We run the loop services on hospital sites, campuses and business parks, and we want our own driverless electric shuttle bus, built and looked after in our own workshop. Plan on 40 a year. It needs to take 20 people, 11 seated and 9 standing at 75 kg each, at up to 25 km/h on mapped routes. Doors go on the left. I want at least 1 m clear through the doorway and 1.8 m of headroom wherever people stand. People board from the road or from a 150 mm kerb, and a wheelchair user with a helper (300 kg together) has to get on too.

The sites are tight. Keep it under 5.3 m long, 2.55 m wide and 3.0 m high over everything that sticks out when it drives, with a turning circle under 10 m between kerbs. Our steepest ramp is 15%; it must start and park there full. Aim for 2,400 kg empty. A shift is 8 hours at an average draw of 3.5 kW with everything on, and then it charges overnight from the 230 V, 32 A Type 2 posts we already have. It lives outside all year, from -10 °C nights to full summer sun.

There's nobody at the wheel, so anyone inside or standing next to it must be able to stop it, and people must be able to get out if the power dies. Our roadside crew need to reach fuses and brake fluid with hand tools and no lift. On money, think middle of the road: I'm happy to pay for proper brakes, steering and sensors, but not for tooling that 40 a year never earns back.

The designer's answer:

**Twenty riders on a 15% ramp**

Twenty riders add 1,500 kg. With an empty bus near 2,600 kg I size for 4,100 kg. The 15% ramp then needs 4,100 × 9.81 × 0.148 = 5.95 kN, or 2,200 N m at wheels of 370 mm radius. 25 km/h is 180 rpm.

One gear motor with a 12:1 ratio and a differential drives the rear axle. It gives 2,540 N m peak and 980 N m continuous, and its spring brake holds 2,600 N m. Two hub motors would each need about 1,100 N m and would hang their mass on the wheels. Each half shaft carries at most 1,300 N m and is rated at 1,500.

**The cabin goes between the axles**

The tyres are 740 mm high. A floor above them, with 68 mm of bump travel, would lie at least 470 mm higher than one between them, and the bus would top 3.1 m. So the floor lies at 336 mm between axles 3,300 mm apart. Eight seats stand on decks at the two ends and three opposite the door. Equipment shelves cover the wheels.

**Steering both ends**

With a mean wheel angle of 28° and only the front axle steered, the outer wheel runs on a 15.7 m circle. With both axles steered, the turning centre lies 1,650 / tan 28° = 3,100 mm from the middle of the bus, and the circle is about 8.9 m over the tyres. Both axles use the same arms, racks and knuckles.

Turning a stationary laden wheel takes roughly 400 N m. Two of them on 170 mm steering arms ask about 4.7 kN of the rack, and some 5.5 kN at full lock. The bought electric rack is rated at 6 kN, with 10 kN peak. The 400 N m is an estimate, to be measured before release.

**Corners that keep the floor level**

Twenty riders add 3.7 kN a wheel. A steel spring of 200 N/mm on the upper arm works at a ratio of 0.7, so the body would sink about 37 mm, out of 101 mm under the step. Self-levelling air struts hold the height instead, and lower the body by 60 mm for a wheelchair. Even if the struts carried the whole laden weight, each would see 10 kN / 0.7 = 14.3 kN, which is 10 bar on 143 cm².

Double wishbones of 19 mm S355 plate pivot on 20 mm pins through two 9.5 mm bulkheads. A laden emergency stop puts about 16 kN on a lower ball joint. Its 25 mm stud, loaded 32 mm from its seat, bends with 16,000 × 32 / 1,534 = 334 MPa, so the stud is 42CrMo4. The knuckles are sand-cast ductile iron with 2° of draft: at 80 of each hand a year, a pattern pays and a forging die does not.

**Steel carries, plastic covers**

Two 80 × 120 × 4 mm S355 rails carry about 3.6 t. Spread evenly, that bends each rail with 4.6 kN m, or about 99 MPa at the 11 mm holes in its underside. That is at rest; bumps and fatigue have to be worked out. Sawn cross tubes and rolled hoops make the cage; brackets are laser-cut.

A glass-fibre body could carry load itself, but takes hours of laying up per panel. I form 5 mm ASA sheet over simple moulds and rout the edges. ASA grows far more than steel: 83 × 10⁻⁶ × 2,050 mm × 40 K = 6.8 mm at the end hoops. So the skins lie on 8 mm beds of elastic polyurethane. Lidar brackets, lamp cups and bumper ovals are printed in PA12.

**Doors that stay off the kerb**

Hinged leaves would sweep nearly 690 mm over waiting people, and inside sliding doors would take cabin width. Plug doors move out 90 mm and slide along the side. A carriage on two short ball rails does the first move; a long rail and a screw with opposed threads do the second. On a slope one leaf climbs while the other descends, so their weights cancel at the screw.

Two arms on a post at each jamb keep each leaf upright. Closing force is limited to 150 N, and the meeting edges sense contact. Those edges and the door button work by radio, so no cable runs to a leaf. Pull releases inside and outside free the plug actuator by cable, and the leaves then open by hand.

**From road and kerb**

A powered step comes out 280 mm at a height of 137 mm. With 300 kg at its outer edge, each side tube bends with about 460 N m, or 220 MPa, and its steel yields at 355. A switch mat stops it from sliding in under a rider.

The wheelchair ramp is a 7.9 mm aluminium plate, 800 mm wide, hinged at the threshold. It folds out by hand, so it works without power. It weighs 22 kg with its mat, about half of that at the hand. Under 300 kg at mid-span it sees about 99 MPa.

**A shift of energy**

A shift uses 3.5 kW × 8 h = 28 kWh. Eight bought modules of 38.4 V and 108 Ah hold 33.2 kWh and lie on heating mats in four aluminium trays under the floor. The 6.6 kW charger puts a shift back in a little over four hours. The price of a 77 V supply is current: 450 A continuous, so the motor cables are heavy and short. They run from an inverter beside the motor.

**Seeing and stopping**

A lidar stands at each corner, and a dome lidar on the roof pod looks down over the nose. Two stop buttons outside and two in the cabin drop safety relays that cut torque, door and step, and apply all the brakes.

Most power cables run low between the rails; looms climb the corner pillars and follow the roof edges. Brake hoses have slack for full lock and rebound.

**Building and reaching it**

The cage is welded in a jig and coated. Then come the drive, the racks and the corners; the step and packs from below; floor, cabin and door gear; skins and glass; and last leaves, sensors, wheels and the 12 V battery. Each grille panel comes off with four screws; the 12 V fuses and the brake fluid are behind the front one. The service disconnect and the main and branch fuses are under a floor hatch with four screws of its own.

**Check against the brief**

- Riders: met, 11 seats and floor for 9: about 1.5 m² lies clear of the seated riders' feet, 0.17 m² each, and city buses count on 0.125. Tyres are rated for 5,600 kg against 4,100.
- Speed: met, 25 km/h on the level, where tyre drag of 200 N m at 180 rpm takes 3.8 of the motor's 30 kW. Driving itself on mapped routes: not shown; the software has to be worked out and tested.
- 15% ramp: met for parking, 2,600 N m against 2,200, but not yet shown for a start: before the changes still to come add their mass, tyre drag already raises the need to about 2,400 of the 2,540 N m peak. That is far above the continuous 980, so how long a climb the motor stands is to be tested. The brake acts through the differential, so with it alone a slipping wheel on ice would free the axle. All four calipers therefore have an electric parking lock: at 15 kN each holds its own wheel with 2 × 0.35 × 15,000 × 0.12 = 1,260 N m.
- Size: met. Length 4.79 m over the dome lidar, width 2.32 m over the lidar brackets, height 2.65 m over the antenna.
- Turning circle: met by geometry, about 8.9 m; to be tested.
- Doorway: met, on the left, 1.16 m between the handrails with the leaves wide open, and 1.11 m between the leaves as drawn.
- Headroom: met, 2.0 m in the cabin and 1.87 m under the door gear.
- Empty mass: missed. The estimate is 2,590 kg, 190 over. Can you accept that? The changes still to come add more, so the 15% start has to be worked out again.
- Boarding: met. From the road the rises are 137 and about 210 mm. At a 150 mm kerb the step must stay in, or it would hit the kerb, and the rise is about 200 mm.
- Wheelchair: missed. The ramp as drawn is strong enough in bending, 99 MPa against a yield of 240, but it sags nearly 40 mm under 300 kg at mid-span, so how it rolls is to be tested. Knelt at a 150 mm kerb the ramp slopes 13%, steeper than the 12% I would like. On the bare road it slopes about 27%, too steep for safe use: missed there. Rising 300 mm at 12% takes 300 / 0.12 = 2,500 mm, so it must become a ribbed folding ramp of that length with raised edges, stowed off the floor; its strength, sag, weight and place in the cabin have to be worked out. Riding along is missed too: only about 400 mm of floor lies between the folded ramp and the seats opposite, so a chair stands where the ramp must fold, and it has no restraint. Their fixed bench must give way to three tip-up seats on the side frame, and the chair needs a backrest and belts there; how the frame carries them has to be worked out.
- Shift and charging: met with new cells near 20 °C, 28 of 33.2 kWh. Cold cells give less, so whether a winter shift fits has to be worked out. Once they have aged below about 84% of that, a full shift no longer fits and the modules must be replaced. The lithium iron phosphate cells must not be charged below 0 °C, so on frosty nights the charger first feeds a 100 W mat under each module. From -10 to 5 °C the modules take 272 kg × 1 kJ/kg K × 15 K = 4.1 MJ, or 1.4 hours at 800 W before losses; how long it takes outdoors is to be tested. The controller lets neither the charger nor the braking motor feed the cells until every one is above 0 °C; until then the calipers brake alone.
- Weather: to be tested, and missed at the corner lidars. Sun shears the end beds by nearly their own thickness; this is the first thing to prove, and if the adhesive's data don't allow it, the beds must be thicker. At the corner lidars the skin has only 0.5 mm of room round the brackets' bosses, so it will bind there. It moves 83 × 10⁻⁶ × 2,093 mm × 40 K = 6.9 mm at the bosses, so it needs slots with 10 mm of room each way, kept off the seam beside them, and brackets that clear the moving skin; where bosses, slots and brackets then find room has to be worked out.
- Stopping: provided in the cabin, to be tested; missed outside. The left side has its only button at the front and the right side at the rear, so someone at the other end is 3.5 m away. Each side needs a second. Getting out: provided, as the door bolts draw back without current; to be tested.
- Roadside access: met, at arm's length, for brake fluid and the 12 V fuses, and for those under the hatch. The hatch is screwed down, because otherwise only the folded ramp would hold it. Missed for the fuses inside the battery modules, because a pack comes out from below. Those fuses must sit on top of the packs, under floor hatches that are screwed down too; their holders, their cables and the openings in the floor have to be worked out. Taking out the drive unit means cutting the tail skin from its beds. Does that suit your workshop?
- Cost: not costed. The curved glass still needs tools of its own, and they have to be priced. The bumper ovals would need a mould for only 160 a year, so they are printed like the lamp cups.

The model below doesn't yet have the folding ramp, the wheelchair place, the two further stop buttons, the fuses on top of the packs and the freed skin at the corner lidars. All of them must be in it before release.

design.py (build123d, millimetres) builds the pieces and their assembly, and ends with product, the parts list, where each made piece names the folder of its shop programs. Its other words: bodies: what moves as one, the first standing still; joins: how the copies of a body hold; joints: a tree, each at 0 in the pose drawn; stops: copies that meet at the end of a range; loops: pins that close a linkage; couples: gears, screws, belts and cables; rolls: how it runs on the floor; springs: their two ends; cables: drawn only; order: each copy with the way it comes from, and how far; show: about six seconds of the product at work; along: threaded on before the wire is fixed; carries: the load of its use; yearly: how many are made in a year; spec: the ratings, loads, sizes and flows of such a product; drives: what moves each axis. Part 1 of 6:

FILE: design.py
"""Driverless electric shuttle. The nose points to -x, the doors are on -y; doors and step stand open."""
import math
from functools import cache
from itertools import combinations

from build123d import *


# ---------------------------------------------------------------- main sizes
AXLE = 1650  # half the wheelbase
HALF_TRACK = 905
TYRE_R, TYRE_W = 370, 255
SKIRT, SEAM, FLOOR = 140, 275, 336  # heights: lower edge of the body, bumper seam, floor

# body
SKIN = 5
BOND, BUTT = 0.1, 0.09  # film of adhesive on a face, and at each edge of a seam that is trimmed to fit and solvent-welded
BED, GLASS_BED, BEAD = 8, 4, 22  # elastic polyurethane between cage and skins, and under the glass; it takes up heat and tolerance
SHUT_LINE, CAULK = 1, 3  # gaps between panels, and between the cabin's walls and the skin; their sealant is left out
HALF_WIDTH, WAIST, SIDE_R = 1062, 1130, 12000
ROOF, ROOF_R, EAVE_R, EAVE_END_R = 2612, 12000, 175, 125
MODULE = 1600  # the end modules begin here
TAPER_R, TAPER_RUN, CORNER_R, CORNER_ANGLE = 5000, 500, 230, 48  # the end in plan
DROP_R, DROP_ANGLE = 1200, 20  # the roof falls to the screen
NOSE_R, NOSE_X, NOSE_Z = 11000, -2225, 1220  # the dome of the screen and its foremost point
CHIN = [(-2285, 60, 0), (-2368, 330, 500), (-2386, 630, 90)]  # bumper profile: x, z, radius
SCUTTLE, SCUTTLE_R, EDGE_R = 905, 60, 42
MASK_X, EAVE_Y = -2112, 890  # where mask, pillar panels and roof caps meet
ARCH_R = 445
LIP_R, LIP_RUN, LIP_RISE, LIP_Y, LIP_LEAN, LIP_YAW = 470, 165, 45, 1026, 6.5, 1.6
BAND_TOP, BAND_KNEE, BAND_FOOT, BAND_R = 2415, (-1532, 1355), -766, 450
COVER_X = 722  # inner end of the sill covers
DOORWAY, DOOR_TOP = 680, 2312
WINDOW_LOW, WINDOW_TOP, WINDOW_BORDER, PANE_LOW, PANE = 960, 2258, 62, 760, 5
SCREEN = [(890, 925, 120), (964, 1200, 800), (895, 2366, 45)]  # half outline: y, z, radius
SCREEN_CLEAR = [(900, 1325, 30), (845, 2262, 40)]
SCREEN_BORDER, SCREEN_T = 3, 6
FASCIA, FASCIA_T = [(845, 692, 140), (972, SCREEN[0][1] - 1, 0)], 4.8
GRILLE_Z, GRILLE_Y, GRILLE_PITCH, GRILLE_SLOT = 800, 390, (155, 45), (84, 24)
SERVICE_OPENING = ((-640, 640), (715, 880))  # in the mask, behind the fascia: for air, fuses and brake fluid
LAMP_Y, LAMP_Z, LAMP_CUP, LAMP_D, LAMP_X = 757, 806, 164, 90, -2200
OVAL_Y, OVAL_Z, OVAL, FOG_D = 765, 395, (410, 140), 84
PLATE, PLATE_Z, PLATE_X, RECESS, RECESS_SLOPE = (520, 111), 462, -2342, (640, 140), 38
CAMERA_AT, CAMERA_HOLE = (-745, 2372), 8  # x, z on the band over the front leaf
STOP_AT, MARKER_AT = (-1735, 1472), (-1712, 1066)  # x, z on the pillar
CLEARANCE_AT, TAG_AT = (765, 2412), (775, 632)  # y, z on the mask
WIPER_AT, WIPER_HOLE, POD_LEAD = (-620, 2398), 24, (0, 2420)
LIDAR_AT, LIDAR_D, LIDAR_H = (-2192, -1098, 1092), 103, 72
LOOM_HOLE = 16
RELEASE_AT, BUTTON_HOLE = (-790, 600), 24  # x, z of the outside door release, behind the open leaf
INLET_AT, INLET_D = (-150, 560), 56  # x, z of the charging inlet on the far side

STEEL, STRONG, ALU, SHEET_ALU, INOX = "mild steel S235", "structural steel S355", "aluminium 6061-T6", "aluminium 5052-H32", "stainless steel 304"
WHITE, DARK, BLACK = "#f1f1ec paint", "#43464d paint", "#17181a paint"
GLASS = "clear"

HOME = Location()
ENDS = [HOME, Rot(0, 0, 180)]  # the tail is the nose turned round
MIN = (Align.CENTER, Align.CENTER, Align.MIN)
MAX = (Align.CENTER, Align.CENTER, Align.MAX)
SIDE = Plane.XZ  # sketches in x and z
FRONT = Plane.YZ  # sketches in y and z


# ---------------------------------------------------------------- helpers
def sin(angle):
    return math.sin(math.radians(angle))


def cos(angle):
    return math.cos(math.radians(angle))


def tan(angle):
    return math.tan(math.radians(angle))


def both_ends(*places):
    return [end * at for end in ENDS for at in places]


def seated(places, points, z, turn=HOME):
    return [at * Pos(*p, z) * turn for at in places for p in points]


def outline(*corners):
    """A flat face through corners (u, v), or (u, v, radius) where they are rounded."""
    with BuildSketch() as sketch:
        with BuildLine():
            Polyline(*[c[:2] for c in corners], close=True)
        make_face()
        for corner in corners:
            if corner[2:] and corner[2]:
                fillet(sketch.vertices().sort_by_distance((*corner[:2], 0))[0], corner[2])
    face = sketch.face()
    return face if face.normal_at().Z > 0 else -face


def mirrored(half):
    """The corners of an outline that is symmetric about u = 0."""
    return [*half, *[(-c[0], *c[1:]) for c in reversed(half)]]


def prism(face, plane, start, end):
    """The face, laid on the plane and drawn along its normal from start to end."""
    with BuildPart() as part:
        with BuildSketch(plane.offset(start)):
            add(face)
        extrude(amount=end - start, dir=plane.z_dir)
    return part.part


def block(x, y, z):
    """A box between pairs of coordinates."""
    return Solid.make_box(abs(x[1] - x[0]), abs(y[1] - y[0]), abs(z[1] - z[0]), Plane((min(x), min(y), min(z))))


def rod(d, start, end):
    """A cylinder from one point to another."""
    way = Vector(end) - Vector(start)
    return Solid.make_cylinder(d / 2, way.length, Plane(start, z_dir=way))


def turned(*corners):
    """A solid of revolution about z through corners (radius, z)."""
    with BuildPart() as part:
        with BuildSketch(Plane.XZ):
            add(outline(*corners))
        revolve(axis=Axis.Z)
    return part.part


def aimed(at, z, x=None):
    """The place at a point, with its z axis along z."""
    return Location(Plane(at, x_dir=x, z_dir=z))


def holes(d, *points):
    return [disc(d, *p) for p in points]


def grid(us, vs):
    return [(u, v) for u in us for v in vs]


def pair(v):
    return (-v, v)


def plate(face, thickness, *cutouts):
    """A flat piece on z = 0, less its holes."""
    with BuildPart() as part:
        with BuildSketch():
            add(face)
            for cutout in cutouts:
                add(cutout, mode=Mode.SUBTRACT)
        extrude(amount=thickness)
    return part.part


def box_section(w, h, wall):
    with BuildSketch() as sketch:
        RectangleRounded(w, h, wall + 1)
        RectangleRounded(w - 2 * wall, h - 2 * wall, 1, mode=Mode.SUBTRACT)
    return sketch.face()


def tube(size, length, d=0, points=()):
    """Box tube (w, h, wall) along x about its middle, with holes for rivet nuts at (x, y) in its underside."""
    with BuildPart() as part:
        with BuildSketch(FRONT):
            add(box_section(*size))
        extrude(amount=length / 2, both=True)
        for x, y in points:
            add(rod(d, (x, y, 0), (x, y, -size[1])), mode=Mode.SUBTRACT)
    return part.part


def pipe(d, wall, length):
    with BuildPart() as part:
        Cylinder(d / 2, length, align=MIN)
        Cylinder(d / 2 - wall, length, align=MIN, mode=Mode.SUBTRACT)
    return part.part


def solid(*adds, less=()):
    """A bought part's outside: the given solids as one, less its holes and rooms."""
    with BuildPart() as part:
        for shape in adds:
            add(shape)
        for shape in less:
            add(shape, mode=Mode.SUBTRACT)
    return part.part


def ball(r, at=(0, 0, 0)):
    return Solid.make_sphere(r, Plane(at))


def hexagon(flats, start, end):
    return prism(outline(*[(flats / 2 / cos(30) * cos(a), flats / 2 / cos(30) * sin(a)) for a in range(0, 360, 60)]), Plane.XY, start, end)


def slab(x, y, z, r):
    """A box with rounded upright edges."""
    return prism(panel(x, y, r), Plane.XY, *z)


PITCH = {3: 0.5, 4: 0.7, 5: 0.8, 6: 1, 8: 1.25, 10: 1.5, 12: 1.75, 14: 1.5, 16: 2, 20: 1.5, 22: 1.5, 24: 1.5, 56: 2, 90: 2}
ACROSS, UPRIGHT, DOWN = Rot(0, 0, 90), Rot(0, -90, 0), Rot(180, 0, 0)


def thread(d, start, end, male=False):
    return {"male": male, "d": d, "pitch": PITCH[d], "from": list(start), "to": list(end)}


def tapped(d, points, start, end):
    """Threads along z at points (x, y)."""
    return [thread(d, (*p, start), (*p, end)) for p in points]


def bores(threads):
    return [rod(t["d"], t["from"], t["to"]) for t in threads]


def drilled(d, points, start, end):
    return [rod(d, (*p, start), (*p, end)) for p in points]


def hex_bolt(d, length):
    flats, head = {8: (13, 5.3), 12: (18, 7.5), 14: (21, 8.8), 16: (24, 10)}[d]
    return solid(hexagon(flats, 0, head), rod(d, (0, 0, 0), (0, 0, -length)))


def prevailing_nut(d, flats, height):
    return solid(hexagon(flats, 0, 0.75 * height), rod(flats - 1, (0, 0, 0), (0, 0, height)), less=[rod(d, (0, 0, 0), (0, 0, height))])


def ring_nut(d):
    return solid(rod(d + 16, (0, 0, 0), (0, 0, 8)), less=[rod(d, (0, 0, 0), (0, 0, 8)), *[Rot(0, 0, a) * block((d / 2 + 5, d), pair(4), (0, 8)) for a in range(0, 360, 90)]])


def cap_screw(d, length):
    head, key = {3: (5.5, 2.5), 5: (8.5, 4), 6: (10, 5), 8: (13, 6)}[d]
    return solid(rod(head, (0, 0, 0), (0, 0, d)), rod(d, (0, 0, 0), (0, 0, -length)), less=[hexagon(key, 0.45 * d, d)])


# ---------------------------------------------------------------- the body's shape
def side_y(z, depth=0.0):
    """Half the body's width at height z, at a depth under the skin's outside."""
    return HALF_WIDTH - SIDE_R + math.sqrt((SIDE_R - depth) ** 2 - (z - WAIST) ** 2)


def side_lean(z):
    return math.degrees(math.asin((z - WAIST) / SIDE_R))


def taper(run):
    """How far the side has drawn in at a run past the module joint, and its angle there."""
    first = math.degrees(math.asin(min(run, TAPER_RUN) / TAPER_R))
    second = math.degrees(math.asin(min(sin(first) + max(run - TAPER_RUN, 0) / CORNER_R, sin(CORNER_ANGLE))))
    rest = max(run - TAPER_RUN - CORNER_R * (sin(second) - sin(first)), 0)
    return TAPER_R * (1 - cos(first)) + CORNER_R * (cos(first) - cos(second)) + rest * tan(second), second


def drop(run):
    """How far the roof has fallen at a run past the module joint, and its angle there."""
    angle = min(math.degrees(math.asin(run / DROP_R)), DROP_ANGLE)
    return DROP_R * (1 - cos(angle)) + (run - DROP_R * sin(angle)) * tan(angle), angle


def arcs(run, depth):
    """Side, eave and roof of a cross section: centres, radii and the two angles at which they meet."""
    (inset, slant), (fall, pitch) = taper(run), drop(run)
    side, roof = Vector(HALF_WIDTH - inset - SIDE_R, WAIST), Vector(0, ROOF - fall - ROOF_R)
    r_side, r_roof = SIDE_R - depth / cos(slant), ROOF_R - depth / cos(pitch)
    r_eave = EAVE_R - (EAVE_R - EAVE_END_R) * (run / 600) ** 2 - depth * (1 / cos(slant) + 1 / cos(pitch)) / 2
    a, b, between = r_side - r_eave, r_roof - r_eave, roof - side
    low = math.degrees(math.atan2(between.Y, between.X) + math.acos((a * a + between.length ** 2 - b * b) / (2 * a * between.length)))
    eave = side + Vector(cos(low), sin(low)) * a
    high = math.degrees(math.atan2(eave.Y - roof.Y, eave.X))
    return (side, r_side), (eave, r_eave), (roof, r_roof), low, high


def cross_section(run, depth):
    (side, r_side), (eave, r_eave), (roof, r_roof), low, high = arcs(run, depth)
    on = lambda centre, r, angle: centre + Vector(cos(angle), sin(angle)) * r
    foot = math.degrees(math.asin((80 - WAIST) / r_side))
    right = [on(side, r_side, foot), on(side, r_side, 0), on(side, r_side, low), on(eave, r_eave, (low + high) / 2), on(roof, r_roof, high)]
    points = [*right, on(roof, r_roof, 90), *[Vector(-p.X, p.Y) for p in reversed(right)]]
    with BuildSketch() as sketch:
        with BuildLine():
            for k in range(0, 10, 2):
                ThreePointArc(*points[k:k + 3])
            Line(points[-1], points[0])
        make_face()
    return sketch.face()


@cache
def middle(depth):
    """The centre module, of one section."""
    return prism(cross_section(0, depth), FRONT, -MODULE, MODULE)


@cache
def hull(depth):
    """The end module's sides and roof, before the nose is cut."""
    with BuildPart() as part:
        for run in range(0, 841, 30):
            with BuildSketch(FRONT.offset(-MODULE - run)):
                add(cross_section(run, depth))
        loft()
    return part.part


NOSE_CENTRE = Vector(NOSE_X + NOSE_R, 0, NOSE_Z)


def nose_x(y, z, depth=0.0):
    """The screen's dome."""
    return NOSE_CENTRE.X - math.sqrt((NOSE_R - depth) ** 2 - y * y - (z - NOSE_Z) ** 2)


def nose_profile(depth, scuttle=SCUTTLE_R):
    """Bumper, fascia slope and screen, in x and z."""
    dome = [(nose_x(0, z), z) for z in (SCUTTLE, 1800, 2750)]
    with BuildSketch() as profile:
        with BuildLine():
            Polyline(dome[2], (-1400, 2750), (-1400, -40), (CHIN[0][0], -40), *[c[:2] for c in CHIN], dome[0])
            ThreePointArc(*dome)
        make_face()
        for x, z, r in [*CHIN[1:], (*dome[0], scuttle)]:
            fillet(profile.vertices().sort_by_distance((x, z, 0))[0], r)
        if depth:
            offset(amount=-depth, kind=Kind.INTERSECTION)
    return profile.face()


@cache
def nose(depth, scuttle=SCUTTLE_R):
    """The profile, swung about a far upright axis."""
    upright = Axis(NOSE_CENTRE, (0, 0, 1))
    with BuildPart() as part:
        revolve((SIDE * nose_profile(depth, scuttle)).rotate(upright, -7), upright, 14)
    return part.part


@cache
def end_body(depth, scuttle=SCUTTLE_R):
    """The end module as one solid."""
    with BuildPart() as part:
        add(hull(depth))
        add(nose(depth, scuttle), mode=Mode.INTERSECT)
        front = [f for f in part.faces() if f.geom_type in (GeomType.SPHERE, GeomType.CONE, GeomType.TORUS)]
        rim = {e for f in front for e in f.edges() if e.geom_type != GeomType.CIRCLE and (e @ 0.5).Z > 90}
        fillet(sorted(rim, key=lambda e: (round((e @ 0.5).Z), (e @ 0.5).Y)), EDGE_R - depth)
    return part.part


@cache
def mask_body(depth):
    """The end module with the recess for the number plate."""
    grow, deep = 2 * depth * tan(RECESS_SLOPE / 2), 60
    with BuildPart() as part:
        add(end_body(depth))
        for run in (0, deep):
            with BuildSketch(FRONT.offset(PLATE_X + depth - run)):
                with Locations((0, PLATE_Z)):
                    wider = grow + 2 * run / tan(RECESS_SLOPE)
                    RectangleRounded(RECESS[0] + wider, RECESS[1] + wider, 25 + wider / 2)
        loft(mode=Mode.SUBTRACT)
        floor = part.faces().filter_by(Plane.YZ).sort_by_distance((PLATE_X, 0, PLATE_Z))[0]
        slopes = [f for f in part.faces() if f != floor and set(f.edges()) & set(floor.edges())]
        fillet([e for f in slopes for e in f.edges() if not set(e.vertices()) & set(floor.vertices())], 40 - depth)
        fillet(part.faces().filter_by(Plane.YZ).sort_by_distance((PLATE_X, 0, PLATE_Z))[0].edges(), 16 + depth)
    return part.part


@cache
def flank_body(depth):
    """The side over a wheel, with the raised lip of its arch."""
    edge = LIP_R - depth * tan(math.degrees(math.atan2(LIP_RISE, LIP_RUN)) / 2)
    lip = turned((0, -depth), (edge, -depth, 80 - depth), (edge + LIP_RUN, -depth - LIP_RISE), (0, -depth - LIP_RISE))
    with BuildPart() as part:
        add(end_body(depth))
        add(prism(cross_section(0, depth), FRONT, -MODULE, -DOORWAY + 60))
        add(Pos(-AXLE, -LIP_Y, TYRE_R) * Rot(0, 0, -LIP_YAW) * Rot(90 + LIP_LEAN, 0, 0) * lip)
    return part.part


def layer(shape, outer, inner, *inside):
    """What lies between two depths of a shape, within the given solids."""
    with BuildPart() as part:
        add(shape(outer))
        add(inside[0], mode=Mode.INTERSECT)
        add(shape(inner), mode=Mode.SUBTRACT)
        for limit in inside[1:]:
            add(limit, mode=Mode.INTERSECT)
    return part.part


def through_side(face):
    return prism(face, SIDE, 700, 1200)


def through_nose(face):
    return prism(face, FRONT, -2500, -2060)


def disc(d, u, v):
    return Pos(u, v) * Face(Wire.make_circle(d / 2))


def oblong(u, v, length, width, turn=0):
    with BuildSketch() as sketch:
        with Locations((u, v)):
            SlotOverall(length, width, rotation=turn)
    return sketch.face()


def panel(u, v, r=0):
    return outline((u[0], v[0], r), (u[1], v[0], r), (u[1], v[1], r), (u[0], v[1], r))


def rim(face):
    """The strip inside a pane's edge, where its bead of adhesive lies."""
    with BuildSketch() as sketch:
        add(face)
        add(Face(face.outer_wire().offset_2d(-BEAD, Kind.INTERSECTION)), mode=Mode.SUBTRACT)
    return sketch.face()


def other_hand(part):
    return mirror(part, about=Plane.XZ)


# ---------------------------------------------------------------- outlines of the skins
def band_x(z):
    """The window band's sloping lower edge."""
    return BAND_KNEE[0] + (BAND_FOOT - BAND_KNEE[0]) * (BAND_KNEE[1] - z) / (BAND_KNEE[1] - SEAM)


def pillar_outline():
    with BuildSketch() as sketch:
        add(outline((MASK_X - 40, SEAM), (BAND_FOOT, SEAM), (*BAND_KNEE, BAND_R), (-MODULE, BAND_TOP), (-MODULE, 2700), (MASK_X - 40, 2700)))
        with BuildSketch(mode=Mode.SUBTRACT):
            with BuildLine():
                arch = CenterArc((-AXLE, TYRE_R), ARCH_R, 0, 155)
                Polyline(arch @ 1, arch @ 1 + arch % 1 * 300, (-AXLE, 0), (ARCH_R - AXLE, 0), arch @ 0)
            make_face()
    return sketch.faces().sort_by(SortBy.AREA)[-1]


def surround_outline():
    g = SHUT_LINE
    return outline((g - MODULE, BAND_TOP - g), (BAND_KNEE[0] + g, BAND_KNEE[1], BAND_R), (BAND_FOOT + g, SEAM), (-COVER_X, SEAM, 7), (-COVER_X, SKIRT), (-DOORWAY, SKIRT), (-DOORWAY, BAND_TOP - g))


def quarter_light():
    b, post = WINDOW_BORDER, -DOORWAY - 70
    return outline((-MODULE + b + 10, WINDOW_TOP, 30), (BAND_KNEE[0] + b, BAND_KNEE[1] + 20, BAND_R - b), (band_x(WINDOW_LOW) + b + 15, WINDOW_LOW, 40), (post, WINDOW_LOW, 40), (post, WINDOW_TOP, 30))


def centre_light():
    return panel((WINDOW_BORDER - DOORWAY, DOORWAY - WINDOW_BORDER), (WINDOW_LOW, WINDOW_TOP), 40)


def centre_holes():
    return [centre_light(), disc(INLET_D + 1.5, -INLET_AT[0], INLET_AT[1])]


def screen_outline():
    return outline(*mirrored(SCREEN))


def screen_light():
    return outline(*mirrored(SCREEN_CLEAR))


def fascia_outline():
    return outline(*mirrored(FASCIA))


def grille():
    across, up = GRILLE_PITCH
    return [oblong(s * (GRILLE_Y + i * across), GRILLE_Z + k * up, *GRILLE_SLOT) for s in (-1, 1) for i in (-1, 0, 1) for k in (-1, 0, 1)]


def lamp_holes(play=2 * BOND):
    return [disc(LAMP_CUP + play, s * LAMP_Y, LAMP_Z) for s in (-1, 1)]


def mask_holes():
    fog = [disc(FOG_D + 1, s * OVAL_Y, OVAL_Z) for s in (-1, 1)]
    leads = [disc(LOOM_HOLE, s * y, z) for y, z in (CLEARANCE_AT, TAG_AT) for s in (-1, 1)]
    return [screen_light(), panel(*SERVICE_OPENING, 30), *lamp_holes(6), *fog, disc(WIPER_HOLE, *WIPER_AT), disc(LOOM_HOLE, *POD_LEAD), *leads]


LIDAR_LEAD = (-2090, 1130)  # x, z of the corner lidar's cable hole
LIDAR_STUDS = grid([-2093], (1080, 1193))  # x, z of the screws that hold its bracket to the cage


def pillar_holes(stop):
    return [*holes(LOOM_HOLE, LIDAR_LEAD, MARKER_AT, *LIDAR_STUDS), *[disc(BUTTON_HOLE, *STOP_AT)] * stop]


def surround_holes(left):
    return [quarter_light(), *[disc(BUTTON_HOLE, *RELEASE_AT), disc(CAMERA_HOLE, *CAMERA_AT)] * left]


# ---------------------------------------------------------------- skins
MASK_ROOM = block((-2500, MASK_X - BUTT), (-1200, 1200), (SEAM + 1.5, 2700))
BUMPER_ROOM = block((-2500, MASK_X), (-1200, 1200), (SKIRT, SEAM - 1.5))
PILLAR_ROOM = block((MASK_X + BUTT, -DOORWAY), (-1200, -EAVE_Y - BUTT), (SEAM, 2700))
CAP_ROOM = block((MASK_X + BUTT, -MODULE - BUTT), pair(EAVE_Y - BUTT), (2300, 2700))
ROOF_ROOM = block(pair(MODULE - BUTT), (-1200, 1200), (BAND_TOP, 2700))


@cache
def make_end_mask():
    with BuildPart() as part:
        add(layer(mask_body, 0, SKIN, MASK_ROOM))
        add([through_nose(hole) for hole in mask_holes()], mode=Mode.SUBTRACT)
    return part.part


@cache
def make_lower_bumper():
    with BuildPart() as part:
        add(layer(end_body, 0, SKIN, BUMPER_ROOM))
    return part.part


@cache
def pillar_panel(stop):
    with BuildPart() as part:
        add(layer(flank_body, 0, SKIN, PILLAR_ROOM, through_side(pillar_outline())))
        add([through_side(hole) for hole in pillar_holes(stop)], mode=Mode.SUBTRACT)
    return part.part


@cache
def make_left_pillar_panel():
    with BuildPart() as part:
        add(pillar_panel(True))
    return part.part


@cache
def make_right_pillar_panel():
    with BuildPart() as part:
        add(pillar_panel(False))
        mirror(about=Plane.XZ, mode=Mode.REPLACE)
    return part.part


@cache
def make_roof_cap():
    with BuildPart() as part:
        add(layer(hull, 0, SKIN, CAP_ROOM))
    return part.part


@cache
def make_roof():
    with BuildPart() as part:
        add(layer(middle, 0, SKIN, ROOF_ROOM))
    return part.part


def side_panel(face, depth, thickness, *windows):
    """A panel that follows the side of the centre module."""
    with BuildPart() as part:
        add(layer(middle, depth, depth + thickness, through_side(face)))
        for window in windows:
            add(through_side(window), mode=Mode.SUBTRACT)
    return part.part


@cache
def make_left_window_surround():
    return side_panel(surround_outline(), 0, SKIN, *surround_holes(True))


@cache
def make_right_window_surround():
    with BuildPart() as part:
        add(side_panel(surround_outline(), 0, SKIN, *surround_holes(False)))
        mirror(about=Plane.XZ, mode=Mode.REPLACE)
    return part.part


COVER_L = AXLE - ARCH_R - COVER_X - 2
CENTRE_PANEL, HEADER_PANEL = ((pair(DOORWAY - SHUT_LINE), (low, BAND_TOP - SHUT_LINE)) for low in (FLOOR - 3, DOOR_TOP))
SILL_PANEL, SILL_COVER = (pair(DOORWAY - SHUT_LINE), (SKIRT, FLOOR - 4)), (pair(COVER_L / 2), (SKIRT, SEAM - 3))


@cache
def make_centre_panel():  # opposite the doors
    return side_panel(panel(*CENTRE_PANEL), 0, SKIN, *centre_holes())


@cache
def make_door_header_panel():
    return side_panel(panel(*HEADER_PANEL), 0, SKIN)


@cache
def make_sill_panel():
    return side_panel(panel(*SILL_PANEL), 0, SKIN)


SILL_FLAP, FLAP_T = (pair(590), (180, 312)), 3


@cache
def make_sill_flap():  # fixed: the ramp folds out of the floor and not from a cassette behind it
    return side_panel(panel(*SILL_FLAP, 10), -BOND - FLAP_T, FLAP_T)


@cache
def make_drip_rail():
    return solid(prism(outline((0, -9), (0, 11), (-2, 11), (-2, -5), (-12, -5), (-14, 4), (-16, 4), (-14, -9)), FRONT, 2 - DOORWAY, DOORWAY - 2))


@cache
def make_sill_cover():
    return side_panel(panel(*SILL_COVER), 0, SKIN)


@cache
def fascia_form(depth):
    """The fascia bridges the hollow under the screen, where a foam seal lies; it comes off with its lamps."""
    return end_body(round(depth - BOND - SKIN, 1), 2 * SCUTTLE_R)


@cache
def make_fascia():
    with BuildPart() as part:
        add(layer(fascia_form, SKIN - FASCIA_T, SKIN, through_nose(fascia_outline())))
        add([through_nose(hole) for hole in [*grille(), *lamp_holes()]], mode=Mode.SUBTRACT)
    return part.part


# a hat behind each group of slots keeps the rain out; the air goes over and under it
BAFFLE_Z, BAFFLE_SPAN, BAFFLE_DEPTH, BAFFLE_LEAN = 812, 412, 25.8, 1  # its feet lean with the fascia's curve
BAFFLE_FOLD = dict(t=3, legs=(16, 12, BAFFLE_SPAN, 12, 16), bends=((-90 - BAFFLE_LEAN, 3), (90, 3), (90, 3), (-90 - BAFFLE_LEAN, 3)), base=2, width=144)


def on_slope(z):
    """On the middle of the slope between bumper and screen: z points out of it, x to the right side."""
    low, high = Vector(CHIN[-1][0], 0, CHIN[-1][1]), Vector(nose_x(0, SCUTTLE), 0, SCUTTLE)
    return aimed(low + (high - low) * (z - low.Z) / (high.Z - low.Z), (high - low).cross(Vector(0, 1, 0)), (0, 1, 0))


@cache
def make_grille_baffle():
    return folded(**BAFFLE_FOLD)


@cache
def dome(depth):
    """The screen's sphere alone."""
    with BuildPart() as part:
        with Locations(NOSE_CENTRE):
            Sphere(NOSE_R - depth, -8, 10, 16, rotation=(0, 0, 172), align=None)
    return part.part


@cache
def make_screen_surround():
    with BuildPart() as part:
        add(layer(dome, -BOND - SCREEN_BORDER, -BOND, through_nose(screen_outline())))
        add(through_nose(screen_light()), mode=Mode.SUBTRACT)
    return part.part


# ---------------------------------------------------------------- glass
SCREEN_OUT = BOND + SCREEN_BORDER + GLASS_BED + SCREEN_T


def quarter_pane():
    return outline((2 - MODULE, BAND_TOP - 2, 6), (BAND_KNEE[0] + 2, BAND_KNEE[1], BAND_R), (band_x(PANE_LOW) + 3, PANE_LOW, 30), (-DOORWAY - 4, PANE_LOW, 6), (-DOORWAY - 4, BAND_TOP - 2, 6))


def centre_pane():
    return panel(pair(DOORWAY), (PANE_LOW, BAND_TOP - 2), 6)


@cache
def make_windscreen():
    with BuildPart() as part:
        add(layer(dome, -SCREEN_OUT, SCREEN_T - SCREEN_OUT, through_nose(screen_outline())))
    return part.part


@cache
def make_windscreen_bed():
    return solid(layer(dome, SCREEN_T - SCREEN_OUT + BOND, -SCREEN_BORDER - 2 * BOND, through_nose(rim(screen_outline()))))


@cache
def make_left_quarter_glass():
    return side_panel(quarter_pane(), -GLASS_BED - PANE, PANE, disc(CAMERA_HOLE, *CAMERA_AT))


@cache
def make_right_quarter_glass():
    with BuildPart() as part:
        add(side_panel(quarter_pane(), -GLASS_BED - PANE, PANE))
        mirror(about=Plane.XZ, mode=Mode.REPLACE)
    return part.part


@cache
def make_centre_glass():
    return side_panel(centre_pane(), -GLASS_BED - PANE, PANE)


def pane_bed(pane, depth=0):
    return side_panel(rim(pane), depth + BOND - GLASS_BED, GLASS_BED - 2 * BOND)


@cache
def make_left_quarter_bed():
    return pane_bed(quarter_pane())


@cache
def make_right_quarter_bed():
    with BuildPart() as part:
        add(make_left_quarter_bed())
        mirror(about=Plane.XZ, mode=Mode.REPLACE)
    return part.part


@cache
def make_centre_glass_bed():
    return pane_bed(centre_pane())


# ---------------------------------------------------------------- lamps, plates and sensors on the skin
def swung(y):
    """Carries a piece from the middle of the nose round to y."""
    return Pos(NOSE_CENTRE.X, 0, 0) * Rot(0, 0, -math.degrees(math.asin(y / (NOSE_CENTRE.X - CHIN[2][0])))) * Pos(-NOSE_CENTRE.X, 0, 0)


def on_dome(y, z, out=BOND):
    at = Vector(nose_x(y, z, -out), y, z)
    way = (at - NOSE_CENTRE).normalized()
    return aimed(at, way, Vector(0, 0, 1).cross(way))


def on_flank(x, z, side=-1, out=BOND):
    inset, slant = taper(max(abs(x) - MODULE, 0))
    way = Vector(math.copysign(tan(slant), x), side, tan(side_lean(z))).normalized()
    return aimed(Vector(x, side * (side_y(z) - inset), z) + way * out, way, Vector(0, 0, 1).cross(way))


PAD = BOND + SKIN
PAIRED = lambda y: both_ends(swung(-y), swung(y))
SLEEVE_D, SLEEVE_HOLE, SLEEVE_FLANGE = 9, 9.3, (13, 1)  # steel sleeves take the screws' squeeze off the printed bosses
CUP_SCREWS, CUP_SEAT = pair(66), LAMP_X + 35  # over and under each lamp; they hold the fascia to the cage


@cache
def make_left_lamp_cup():
    with BuildPart() as part:
        add(rod(LAMP_CUP, (-2400, -LAMP_Y, LAMP_Z), (LAMP_X + 15, -LAMP_Y, LAMP_Z)))
        add(nose(-FASCIA_T - BOND), mode=Mode.INTERSECT)
        add(rod(LAMP_CUP - 5, (-2400, -LAMP_Y, LAMP_Z), (LAMP_X + 12, -LAMP_Y, LAMP_Z)), mode=Mode.SUBTRACT)
        add(rod(LAMP_D + 0.6, (-2400, -LAMP_Y, LAMP_Z), (LAMP_X + 20, -LAMP_Y, LAMP_Z)), mode=Mode.SUBTRACT)
        for z in CUP_SCREWS:
            add(rod(16, (LAMP_X + 13, -LAMP_Y, LAMP_Z + z), (CUP_SEAT, -LAMP_Y, LAMP_Z + z)))
            add(rod(SLEEVE_HOLE, (LAMP_X, -LAMP_Y, LAMP_Z + z), (CUP_SEAT, -LAMP_Y, LAMP_Z + z)), mode=Mode.SUBTRACT)
    return part.part


@cache
def make_right_lamp_cup():
    with BuildPart() as part:
        add(make_left_lamp_cup())
        mirror(about=Plane.XZ, mode=Mode.REPLACE)
    return part.part


HEADLAMPS = both_ends(*[aimed((LAMP_X + 12, y, LAMP_Z), (-1, 0, 0)) for y in pair(LAMP_Y)])


LAMP_THREAD = [thread(LAMP_D, (0, 0, 0), (0, 0, -25), True)]


@cache
def make_headlamp():
    return turned((0, -70), (32, -70), (LAMP_D / 2, -45), (LAMP_D / 2, 0), (52, 0), (52, 8), (40, 10), (25, 20), (0, 24))


@cache
def make_lamp_nut():
    return ring_nut(LAMP_D)


INLET = on_flank(*INLET_AT, 1, BOND / 2)


@cache
def make_charging_inlet():  # its mouth is IEC 62196-2 Type 2
    return turned((0, -62), (20, -62), (INLET_D / 2, -45), (INLET_D / 2, 0), (44, 0), (44, 6), (38, 8), (36, 18, 5), (0, 20))


@cache
def make_inlet_nut():
    return ring_nut(INLET_D)


FOG_X, OVAL_BOND = -2378, 0.19


def oval_ribbing():
    with BuildPart() as part:
        add([through_nose(oblong(0, OVAL_Z + s * z, 84, 8)) for s in (-1, 1) for z in range(70, 170, 24)])
        add(nose(-BOND - 1.8), mode=Mode.SUBTRACT)
    return part.part


def oval_pad():
    """The oval, filled to the inside of the bumper."""
    with BuildPart() as part:
        add(through_nose(oblong(0, OVAL_Z, *OVAL, 90)))
        add(nose(-BOND - 2.8), mode=Mode.INTERSECT)
        add([oval_ribbing(), through_nose(disc(FOG_D - 3.8, 0, OVAL_Z))], mode=Mode.SUBTRACT)
    return part.part


@cache
def make_bumper_oval():
    with BuildPart() as part:
        add(oval_pad())
        add(nose(-OVAL_BOND), mode=Mode.SUBTRACT)
    return part.part


@cache
def make_fog_lamp():
    return turned((0, -45), (28, -45), (FOG_D / 2 - 2, -25), (FOG_D / 2 - 2, 8), (34, 14), (0, 18))


@cache
def make_sensor_bezel():
    with BuildPart() as part:
        add(layer(nose, -PAD, -OVAL_BOND, through_nose(panel(pair(48), (TAG_AT[1] - 20, TAG_AT[1] + 20), 8))))
        add(through_nose(panel(pair(40), (TAG_AT[1] - 13, TAG_AT[1] + 13), 4)), mode=Mode.SUBTRACT)
    return part.part


@cache
def make_ultrasonic_sensor():
    return solid(layer(nose, 1 - PAD, -OVAL_BOND, through_nose(panel(pair(39.5), (TAG_AT[1] - 12.5, TAG_AT[1] + 12.5), 4))))


REFLECTOR_Y = 540


@cache
def make_rear_reflector():
    return solid(layer(nose, -PAD, -BOND, through_nose(disc(60, 0, PLATE_Z))))


@cache
def make_nose_ring():
    with BuildPart() as part:
        add(layer(nose, -PAD - 9, -FASCIA_T - 2 * BOND, through_nose(disc(150, 0, GRILLE_Z))))
        add(through_nose(disc(112, 0, GRILLE_Z)), mode=Mode.SUBTRACT)
    return part.part


@cache
def make_number_plate():
    return plate(panel(pair(PLATE[0] / 2), pair(PLATE[1] / 2), 8), 3)  # BS AU 145e oblong plate


@cache
def make_plate_cap():
    return turned((0, 0), (7, 0), (6, 4, 2), (0, 4))


@cache
def make_side_camera():
    return turned((0, 0), (24, 0), (24, 6), (18, 8), (18, 28, 15), (0, 28))


@cache
def make_clearance_lamp():
    return solid(slab(pair(75), pair(15), (0, 9), 8))


@cache
def make_side_marker():
    with BuildPart() as part:
        add(slab(pair(31), pair(18), (0, 14), 12))
        fillet(part.edges().group_by(Axis.Z)[-1], 7)
    return part.part


STOP_BUTTONS = both_ends(on_flank(*STOP_AT, out=BOND / 2))
STOP_UNIT = "emergency stop button 22 mm, 60 mm head on a yellow base, twist release, 2 NC"


@cache
def make_stop_button_base():
    return turned((0, -45), (11, -45), (11, 0), (60, 0), (60, 12), (54, 20), (36, 20), (34, 10), (0, 10))


@cache
def make_stop_button_head():
    return turned((0, 10), (12, 10), (12, 24), (29, 24), (29, 36, 8), (0, 42))


LIDAR_SCREWS = [(-25, 25), (25, -25)]
LIDAR_THREADS = tapped(6, LIDAR_SCREWS, 0, 12)
SHELF_T, SHELF_SKIRT = 12, 24


SHIELD_T, SHIELD_X = 2, -2178
BRACKET_WALL, LIDAR_PLATE_Y, STUD_GRIP = 4, 1014, 36


def shield_outline():
    return outline((SHIELD_X, 985, 8), (-2035, 1085, 40), (-2035, 1195, 40), (-2135, 1262, 30), (SHIELD_X, 1262, 8))


@cache
def make_left_fascia_horn():  # the fascia's end, beside the screen; a piece of its own
    with BuildSketch() as front:
        add(outline((-840, SCREEN[0][1]), (-FASCIA[1][0], SCREEN[0][1]), (-1000, 975), (-1000, 1000), (-840, 1000)))
        add(Pos(-1, -1) * screen_outline(), mode=Mode.SUBTRACT)
    with BuildPart() as part:
        add(layer(end_body, -BOND - FASCIA_T, -BOND, prism(front.face(), FRONT, -2500, SHIELD_X - 0.5)))
    return part.part


@cache
def make_right_fascia_horn():
    with BuildPart() as part:
        add(make_left_fascia_horn())
        mirror(about=Plane.XZ, mode=Mode.REPLACE)
    return part.part


@cache
def make_left_lidar_shield():
    with BuildPart() as part:
        add(layer(end_body, -BOND - SHIELD_T, -BOND, prism(shield_outline(), SIDE, 940, 1200)))
        add(end_body(-0.7) & block((-2300, SHIELD_X + 32), (-1200, -940), (900, 1300)), mode=Mode.SUBTRACT)  # room for adhesive round the corner
        add([through_side(hole) for hole in holes(LOOM_HOLE, LIDAR_LEAD, *LIDAR_STUDS)], mode=Mode.SUBTRACT)
    return part.part


@cache
def make_right_lidar_shield():
    with BuildPart() as part:
        add(make_left_lidar_shield())
        mirror(about=Plane.XZ, mode=Mode.REPLACE)
    return part.part


@cache
def make_left_lidar_bracket():
    x, y, z = LIDAR_AT
    shelf = outline((x - 60, y - 60, 50), (x + 62, y - 60, 30), (x + 125, y + 85), (x + 18, y + 118), (x - 60, y + 40, 45))
    post = outline((x + 70, y + 22), (x + 120, y + 85), (x + 22, y + 112), (x + 4, y + 76), (x + 40, y + 58))
    screws = [(x + u, y + v) for u, v in LIDAR_SCREWS]
    with BuildPart() as part:  # shelf, hood and post are shells, open below
        shells = [(shelf, z - SHELF_SKIRT, z), (shelf, z + LIDAR_H + 10, z + LIDAR_H + 48), (post, z - SHELF_SKIRT, z + LIDAR_H + 48)]
        add([prism(face, Plane.XY, low, top) for face, low, top in shells])
        add([prism(Face(face.outer_wire().offset_2d(-BRACKET_WALL, Kind.INTERSECTION)), Plane.XY, low, top - BRACKET_WALL) for face, low, top in shells], mode=Mode.SUBTRACT)
        add(drilled(18, screws, z - SHELF_T, z))
        add([prism(panel((u - 11, u + 11), (v - 12, v + 12)), SIDE, LIDAR_PLATE_Y, LIDAR_PLATE_Y + STUD_GRIP + 6) for u, v in LIDAR_STUDS])
        add(end_body(-2 * BOND - SHIELD_T), mode=Mode.SUBTRACT)
        add(layer(end_body, -2 * BOND - SHIELD_T - BRACKET_WALL, -2 * BOND - SHIELD_T, block((x + 14, x + 128), (-1200, -940), (z - SHELF_SKIRT - 1, z + LIDAR_H + 49))))
        add(drilled(6.6, screws, z - SHELF_T, z), mode=Mode.SUBTRACT)
        for at in LIDAR_STUDS:  # two bosses reach through the skin and stand on the cage
            add(prism(disc(LOOM_HOLE - 1, *at), SIDE, LIDAR_PLATE_Y, LIDAR_PLATE_Y + STUD_GRIP))
            add([through_side(disc(SLEEVE_HOLE, *at)), prism(disc(SLEEVE_FLANGE[0] + 1, *at), SIDE, LIDAR_PLATE_Y + STUD_GRIP, 1200)], mode=Mode.SUBTRACT)
        add(through_side(disc(LOOM_HOLE, *LIDAR_LEAD)), mode=Mode.SUBTRACT)
    return part.part


@cache
def make_right_lidar_bracket():
    with BuildPart() as part:
        add(make_left_lidar_bracket())
        mirror(about=Plane.XZ, mode=Mode.REPLACE)
    return part.part


@cache
def make_lead_bung():
    return pipe(LOOM_HOLE + 1, 5.4, 12)


POD_HALF, POD_CHEEK, POD_T, POD_R, POD_X, POD_FACE = 70, 6.35, 2.28, 3, -2364, (2392, 2504)
POD_TOP, POD_LID, MAST_X, MAST_D, MAST_WALL, MAST_H = 2530, (-2160, -2045), -2121, 56, 8, 52
DOME_Z, DOME_D, DOME_DEEP, DOME_H, DOME_FLANGE, DOME_SCREWS = 2447, 80, 45, 38, (104, 4), [(46 * cos(a), 46 * sin(a)) for a in (0, 120, 240)]
POD_LIDAR = aimed((POD_X, 0, DOME_Z), (-1, 0, 0), (0, -1, 0))  # on the pod's face; y runs up it
# the pod is a folded strip and a lid, welded between two cheeks; the strip's outside in x and z, from the screen to the lid
POD_LINE = [(-2181, 2356), (-2272, 2303), *[(POD_X, z) for z in POD_FACE], (POD_LID[0], POD_TOP)]
POD_RUNS = [Vector(b) - Vector(a) for a, b in zip(POD_LINE, POD_LINE[1:])]
POD_BENDS = [a.get_angle(b) for a, b in zip(POD_RUNS, POD_RUNS[1:])]
POD_SETBACKS = [0, *[(POD_R + POD_T) * tan(angle / 2) for angle in POD_BENDS], 0]
DOME_U = DOME_Z - POD_FACE[0] - POD_SETBACKS[2]
POD_FOLD = dict(t=POD_T, legs=[run.length - a - b for run, a, b in zip(POD_RUNS, POD_SETBACKS, POD_SETBACKS[1:])], bends=[(angle, POD_R) for angle in POD_BENDS], base=2, width=2 * (POD_HALF - POD_CHEEK),
                drill=[(2, DOME_U, 0, DOME_D + 1), *[(2, DOME_U + v, u, 3.3) for u, v in DOME_SCREWS]])
CORNER_LIDARS = both_ends(Pos(LIDAR_AT), Pos(LIDAR_AT[0], -LIDAR_AT[1], LIDAR_AT[2]) * ACROSS)


@cache
def make_lidar():
    r = LIDAR_D / 2
    return solid(turned((0, 0), (r, 0), (r, 14), (r - 2, 15), (r - 2, 55), (r, 56), (r, LIDAR_H, 6), (0, LIDAR_H)), less=bores(LIDAR_THREADS))


@cache
def make_dome_lidar():  # it sees the whole half space before the pod's face, down to the road at the bumper
    r, (flange, t) = DOME_D / 2, DOME_FLANGE
    return solid(turned((0, -DOME_DEEP), (r, -DOME_DEEP), (r, 0), (flange / 2, 0), (flange / 2, t), (r, t), (r, DOME_H, DOME_H - t - 1), (0, DOME_H)), less=drilled(4.5, DOME_SCREWS, 0, t))


@cache
def make_roof_pod():
    return folded(**POD_FOLD)


@cache
def make_pod_cheek():
    """Closes a side of the pod; its edge is cut to the body, and bonded to it."""
    side = outline(POD_LINE[0], *[(*p, POD_R + POD_T) for p in POD_LINE[1:-1]], POD_LINE[-1], (-2030, POD_TOP), (-2030, 2440), (-2160, 2385))
    with BuildPart() as blank:
        add(prism(side, SIDE, POD_HALF - POD_CHEEK, POD_HALF))
        add(end_body(-BOND / 2), mode=Mode.SUBTRACT)
        add(layer(dome, -SCREEN_OUT - 1, 1, through_nose(panel(pair(200), (2200, SCREEN[2][1] + 2)))), mode=Mode.SUBTRACT)
    return plate(SIDE.offset(POD_HALF - POD_CHEEK).to_local_coords(blank.faces().sort_by(Axis.Y)[-1]), POD_CHEEK)


@cache
def make_pod_lid():
    return plate(panel((POD_LID[0] + 0.3, POD_LID[1]), pair(POD_HALF - POD_CHEEK)), POD_T, disc(MAST_D - 2 * MAST_WALL, MAST_X, 0))


@cache
def make_pod_mast():
    return pipe(MAST_D, MAST_WALL, MAST_H)


@cache
def make_roof_antenna():
    return turned((0, -25), (MAST_D / 2 - MAST_WALL - 0.2, -25), (MAST_D / 2 - MAST_WALL - 0.2, 0), (30, 0), (30, 14), (82, 22), (82, 44), (70, 66, 25), (0, 72))


# ---------------------------------------------------------------- wiper: its axis passes through the centre of the screen's dome
WIPER = on_dome(*WIPER_AT, 0)  # x along the screen to the left, y up, z out
WIPER_UNIT = "wiper gear motor 12 V 60 W, 30 N m, reversing, with angle sensor"
WIPER_SWEEP, WIPER_REACH, WIPER_DIP, BLADE_L, ARM_Z, ARM_T, LIP_PRESS = 80, 700, 12.5, 1030, 30, 5, 0.4
WIPER_ARM = WIPER * Rot(0, 0, 180 + WIPER_DIP) * Pos(0, 0, ARM_Z)
SPINDLE_THREAD = [thread(8, (0, 0, ARM_Z + ARM_T), (0, 0, ARM_Z + 22), True)]
BUSH_THREAD = [thread(22, (0, 0, 0), (0, 0, 20), True)]
BLADE = Location(Plane(on_dome(WIPER_AT[0] + WIPER_REACH * cos(WIPER_DIP), WIPER_AT[1] - WIPER_REACH * sin(WIPER_DIP) - 12, SCREEN_OUT - LIP_PRESS)))
BLADE_PIN = (WIPER_ARM.inverse() * BLADE).position


def blanking_plug(d):
    return turned((0, -9), (d / 2 - 1.2, -9), (d / 2 - 1.2, 0), (d / 2 + 4, 0), (d / 2 + 4, 1.5), (0, 3))


@cache
def make_large_blanking_plug():  # the tail has no wiper and the far side no door release
    return blanking_plug(WIPER_HOLE)


@cache
def make_small_blanking_plug():  # the tail has no roof pod
    return blanking_plug(LOOM_HOLE)


@cache
def make_wiper_motor():
    return solid(rod(22, (0, 0, -8), (0, 0, 20)), rod(44, (0, 0, -12), (0, 0, -SKIN - 0.1)), rod(56, (0, 0, -42), (0, 0, -12)), rod(44, (-20, -12, -36), (-150, -12, -36)), less=[rod(12.1, (0, 0, -30), (0, 0, 20))])


@cache
def make_wiper_saddle():  # takes the motor's torque
    with BuildPart() as part:
        add(block((-135, -95), (-44, 20), (-38, 0)))
        add(WIPER.inverse() * dome(SKIN + BOND), mode=Mode.INTERSECT)
        add([rod(44.4, (-140, -12, -36), (-90, -12, -36)), block((-140, -90), (-34.2, 10.2), (-40, -36))], mode=Mode.SUBTRACT)
    return part.part


@cache
def make_wiper_spindle():
    return solid(rod(12, (0, 0, -29.9), (0, 0, ARM_Z)), prism(panel(pair(4.2), pair(4.2)), Plane.XY, ARM_Z, ARM_Z + ARM_T - 0.3), rod(8, (0, 0, ARM_Z), (0, 0, ARM_Z + 22)))


@cache
def make_panel_nut():
    return solid(hexagon(34, 0, 8), less=[rod(22, (0, 0, 0), (0, 0, 8))])


@cache
def make_wiper_arm():
    x, y = BLADE_PIN.X, BLADE_PIN.Y
    shape = outline((-24, -24, 20), (150, -20), (330, y / 2 - 9), (x + 16, y - 11, 8), (x + 16, y + 11, 8), (330, y / 2 + 9), (150, 20), (-24, 24, 20))
    cover = prism(outline((28, -15, 4), (150, -13), (300, y * 0.45 - 6, 3), (300, y * 0.45 + 6, 3), (150, 13), (28, 15, 4)), Plane.XY, ARM_T, 16)  # over the hinge and its spring
    return solid(plate(shape, ARM_T, panel(pair(4.3), pair(4.3)), Pos(x, y) * panel(pair(4.3), pair(4.3))), cover)


BLADE_THREAD = [thread(8, (BLADE_PIN.X, BLADE_PIN.Y, ARM_T), (BLADE_PIN.X, BLADE_PIN.Y, 20), True)]


@cache
def make_wiper_blade():
    radius, half = NOSE_R + SCREEN_OUT - LIP_PRESS, BLADE_L / 2
    sag = lambda u: math.sqrt(radius ** 2 - u * u) - radius
    with BuildPart() as part:
        with BuildSketch(SIDE):
            with BuildLine():
                ThreePointArc((-half, sag(half)), (0, 0), (half, sag(half)))
                Polyline((half, sag(half)), (half, sag(half) + 12), (half / 2, 22), (0, 30), (-half / 2, 22), (-half, sag(half) + 12), (-half, sag(half)))
            make_face()
        extrude(amount=9, both=True)
        add(WIPER_ARM.inverse() * BLADE * part.part, mode=Mode.REPLACE)
        add(rod(20, BLADE_PIN + Vector(0, 0, 12), (BLADE_PIN.X, BLADE_PIN.Y, 0)))
        add([rod(8, (BLADE_PIN.X, BLADE_PIN.Y, 0), (BLADE_PIN.X, BLADE_PIN.Y, 20)), prism(Pos(BLADE_PIN.X, BLADE_PIN.Y) * panel(pair(4.2), pair(4.2)), Plane.XY, 0, ARM_T - 0.3)])
    return part.part


# ---------------------------------------------------------------- chassis and cage, MIG-welded
RAIL, SQUARE, HEAVY, TOWER, HOOP, LIGHT = (80, 120, 4), (50, 50, 3), (50, 50, 4), (60, 60, 4), (40, 50, 3), (40, 40, 2)
TAB_T, PLATE_T, LUG_T, BULKHEAD_T = 4.76, 6.35, 7.94, 9.53
NUT_HOLE, NUT_HEAD = {6: 9, 8: 11}, 1.5  # blind rivet nuts
PLY = 18
DECK = FLOOR - PLY  # top of the bearers
RAIL_TOP, RAIL_Y, RAIL_END = DECK - SQUARE[1], 300, 2230
RAIL_LOW, BEARER_Z = RAIL_TOP - RAIL[1], DECK - SQUARE[1] / 2
STEP_BEARER, DOOR_BEARER, END_BEARER, EDGE_Y = 345, DOORWAY - 25, 1155, 997
TOE = END_BEARER + 25
BAY = 140  # the bulkheads' inner faces, from the axle
SEAT_TOP, SEAT_FRONT, BACK_X, SHELF_Z = 775, 1005, 1385, 1000
DOOR_HOOP, WAIST_HOOP, SCREEN_HOOP = DOORWAY + 25, MODULE - 25, 2050
SHELF_FOOT = SHELF_Z - SQUARE[1]
CEILING = 2370
HOOP_DEPTH, HOOP_CLAMP, HOOP_EASE = SKIN + BED + HOOP[0] / 2, 110, 150
PACK_Y, PACK_SCREWS = 655, (-240, 0, 240)
PACK_NUTS, BELLY_NUTS = [(s * (PACK_Y + y), 0) for s in (-1, 1) for y in PACK_SCREWS], grid(pair(250), [0])


def sides(*places):
    """Both sides of both ends, for pieces that are their own mirror image: places are (x, y, z, turn)."""
    return both_ends(*[Pos(-x, s * y, z) * turn for x, y, z, turn in places for s in (-1, 1)])


def along_side(x, z, depth, side=-1):
    """A place that leans with the skin at height z, a depth under it."""
    lean = side_lean(z)
    return Pos(x, side * (HALF_WIDTH - SIDE_R + (SIDE_R - depth) * cos(lean)), z - depth * sin(lean)) * Rot(side * lean, 0, 0)


def along_roof(x, y, depth=HOOP_DEPTH):
    lean = math.degrees(math.asin(y / ROOF_R))
    return Pos(x, 0, ROOF - ROOF_R) * Rot(-lean, 0, 0) * Pos(0, 0, ROOF_R - depth)


@cache
def make_main_rail():
    return tube(RAIL, 2 * RAIL_END, NUT_HOLE[8], BELLY_NUTS)


@cache
def make_step_bearer():
    return tube(HEAVY, 2 * EDGE_Y - SQUARE[0], NUT_HOLE[8], PACK_NUTS)


@cache
def make_door_bearer():
    return tube(SQUARE, 2 * EDGE_Y - SQUARE[0])


@cache
def make_end_bearer():
    return tube(HEAVY, 2 * EDGE_Y + SQUARE[0], NUT_HOLE[8], PACK_NUTS)


@cache
def make_sill_rail():
    return tube(SQUARE, 2 * DOORWAY)


@cache
def make_edge_rail():
    return tube(SQUARE, END_BEARER - DOOR_HOOP - 50)


BUMPER_BEAM = (40, 80, 3)

@cache
def make_bumper_beam():
    return tube(BUMPER_BEAM, 1400)


BUMPER_RIB_Y, BUMPER_RIB_Z = 480, (SKIRT + 15, 610)


@cache
def make_bumper_rib():
    """Carries the mask and the lower bumper; its front edge is the nose's profile."""
    front, (low, high) = -RAIL_END - BUMPER_BEAM[0] - 10.4, BUMPER_RIB_Z
    with BuildPart() as part:
        with BuildSketch():
            add(nose_profile(SKIN + BED))
            add(outline((-2400, low), (front, low), (front, RAIL_TOP), (front + 38, RAIL_TOP), (front + 38, RAIL_TOP + 40, 30), (-2335, high), (-2400, high)), mode=Mode.INTERSECT)
        extrude(amount=TAB_T)
    return part.part


@cache
def make_sill_rib():
    inner = lambda z: (side_y(z, SKIN + BED), z)
    with BuildPart() as part:
        with BuildSketch():
            with BuildLine():
                ThreePointArc(inner(SKIRT + 8), inner(200), inner(RAIL_TOP))
                Polyline(inner(RAIL_TOP), (EDGE_Y - 22, RAIL_TOP), (EDGE_Y - 10, SKIRT + 8), inner(SKIRT + 8))
            make_face()
        extrude(amount=PLATE_T)
    return part.part


# suspension points: y from the middle, z above the road
PIVOT_Y, KINGPIN, ARM_SPREAD = 420, 810, 160
BALL_OFFSET = 25  # the lower ball lies outside the kingpin's middle and the upper one inside: 9 degrees of inclination, 37 of scrub
PIVOTS = [(PIVOT_Y, TYRE_R - ARM_SPREAD), (PIVOT_Y - 2 * BALL_OFFSET, TYRE_R + ARM_SPREAD)]
PIVOT_HOLES, PIN_D = [(s * y, z) for y, z in PIVOTS for s in (-1, 1)], 20  # reamed H7; the welding jig holds the bulkheads by them
TOWER_Y, LUG_RISE, EYE_W, EYE_D = 510, 32, 32, 16
MOUNT_HOLES, TORQUE_HOLES, WINDOW_SILL = grid(pair(258), (340, 500)), grid(pair(40), [328]), 276


@cache
def make_bulkhead():
    edge, slot = RAIL_Y + RAIL[0] / 2, RAIL_Y - RAIL[0] / 2
    shape = outline(*mirrored([(slot - 40, 190, 10), (slot - 0.3, 190), (slot - 0.3, RAIL_TOP), (edge + 0.3, RAIL_TOP), (edge + 0.3, 170), (PIVOT_Y + 35, 170, 25), (PIVOT_Y + 35, 260, 40), (395, 370, 80),
                               (PIVOT_Y + 35, 480, 40), (PIVOT_Y + 35, 740, 80), (TOWER_Y + 42, 860, 30), (TOWER_Y + 42, SHELF_FOOT)]))
    return plate(shape, BULKHEAD_T, panel(pair(228), (WINDOW_SILL, 570), 30), panel(pair(225), (640, 880), 60), *holes(PIN_D, *PIVOT_HOLES), *holes(13.5, *MOUNT_HOLES), *holes(50, *grid(pair(350), (620, 840))))


@cache
def make_torque_lug():  # in the rear axle's inner bulkhead; with the outer one, 290 away, it takes the drive's torque as 9 kN in the plates' plane
    return plate(outline(*mirrored([(110, WINDOW_SILL), (62, 352, 15)])), BULKHEAD_T, *holes(13.5, *TORQUE_HOLES))
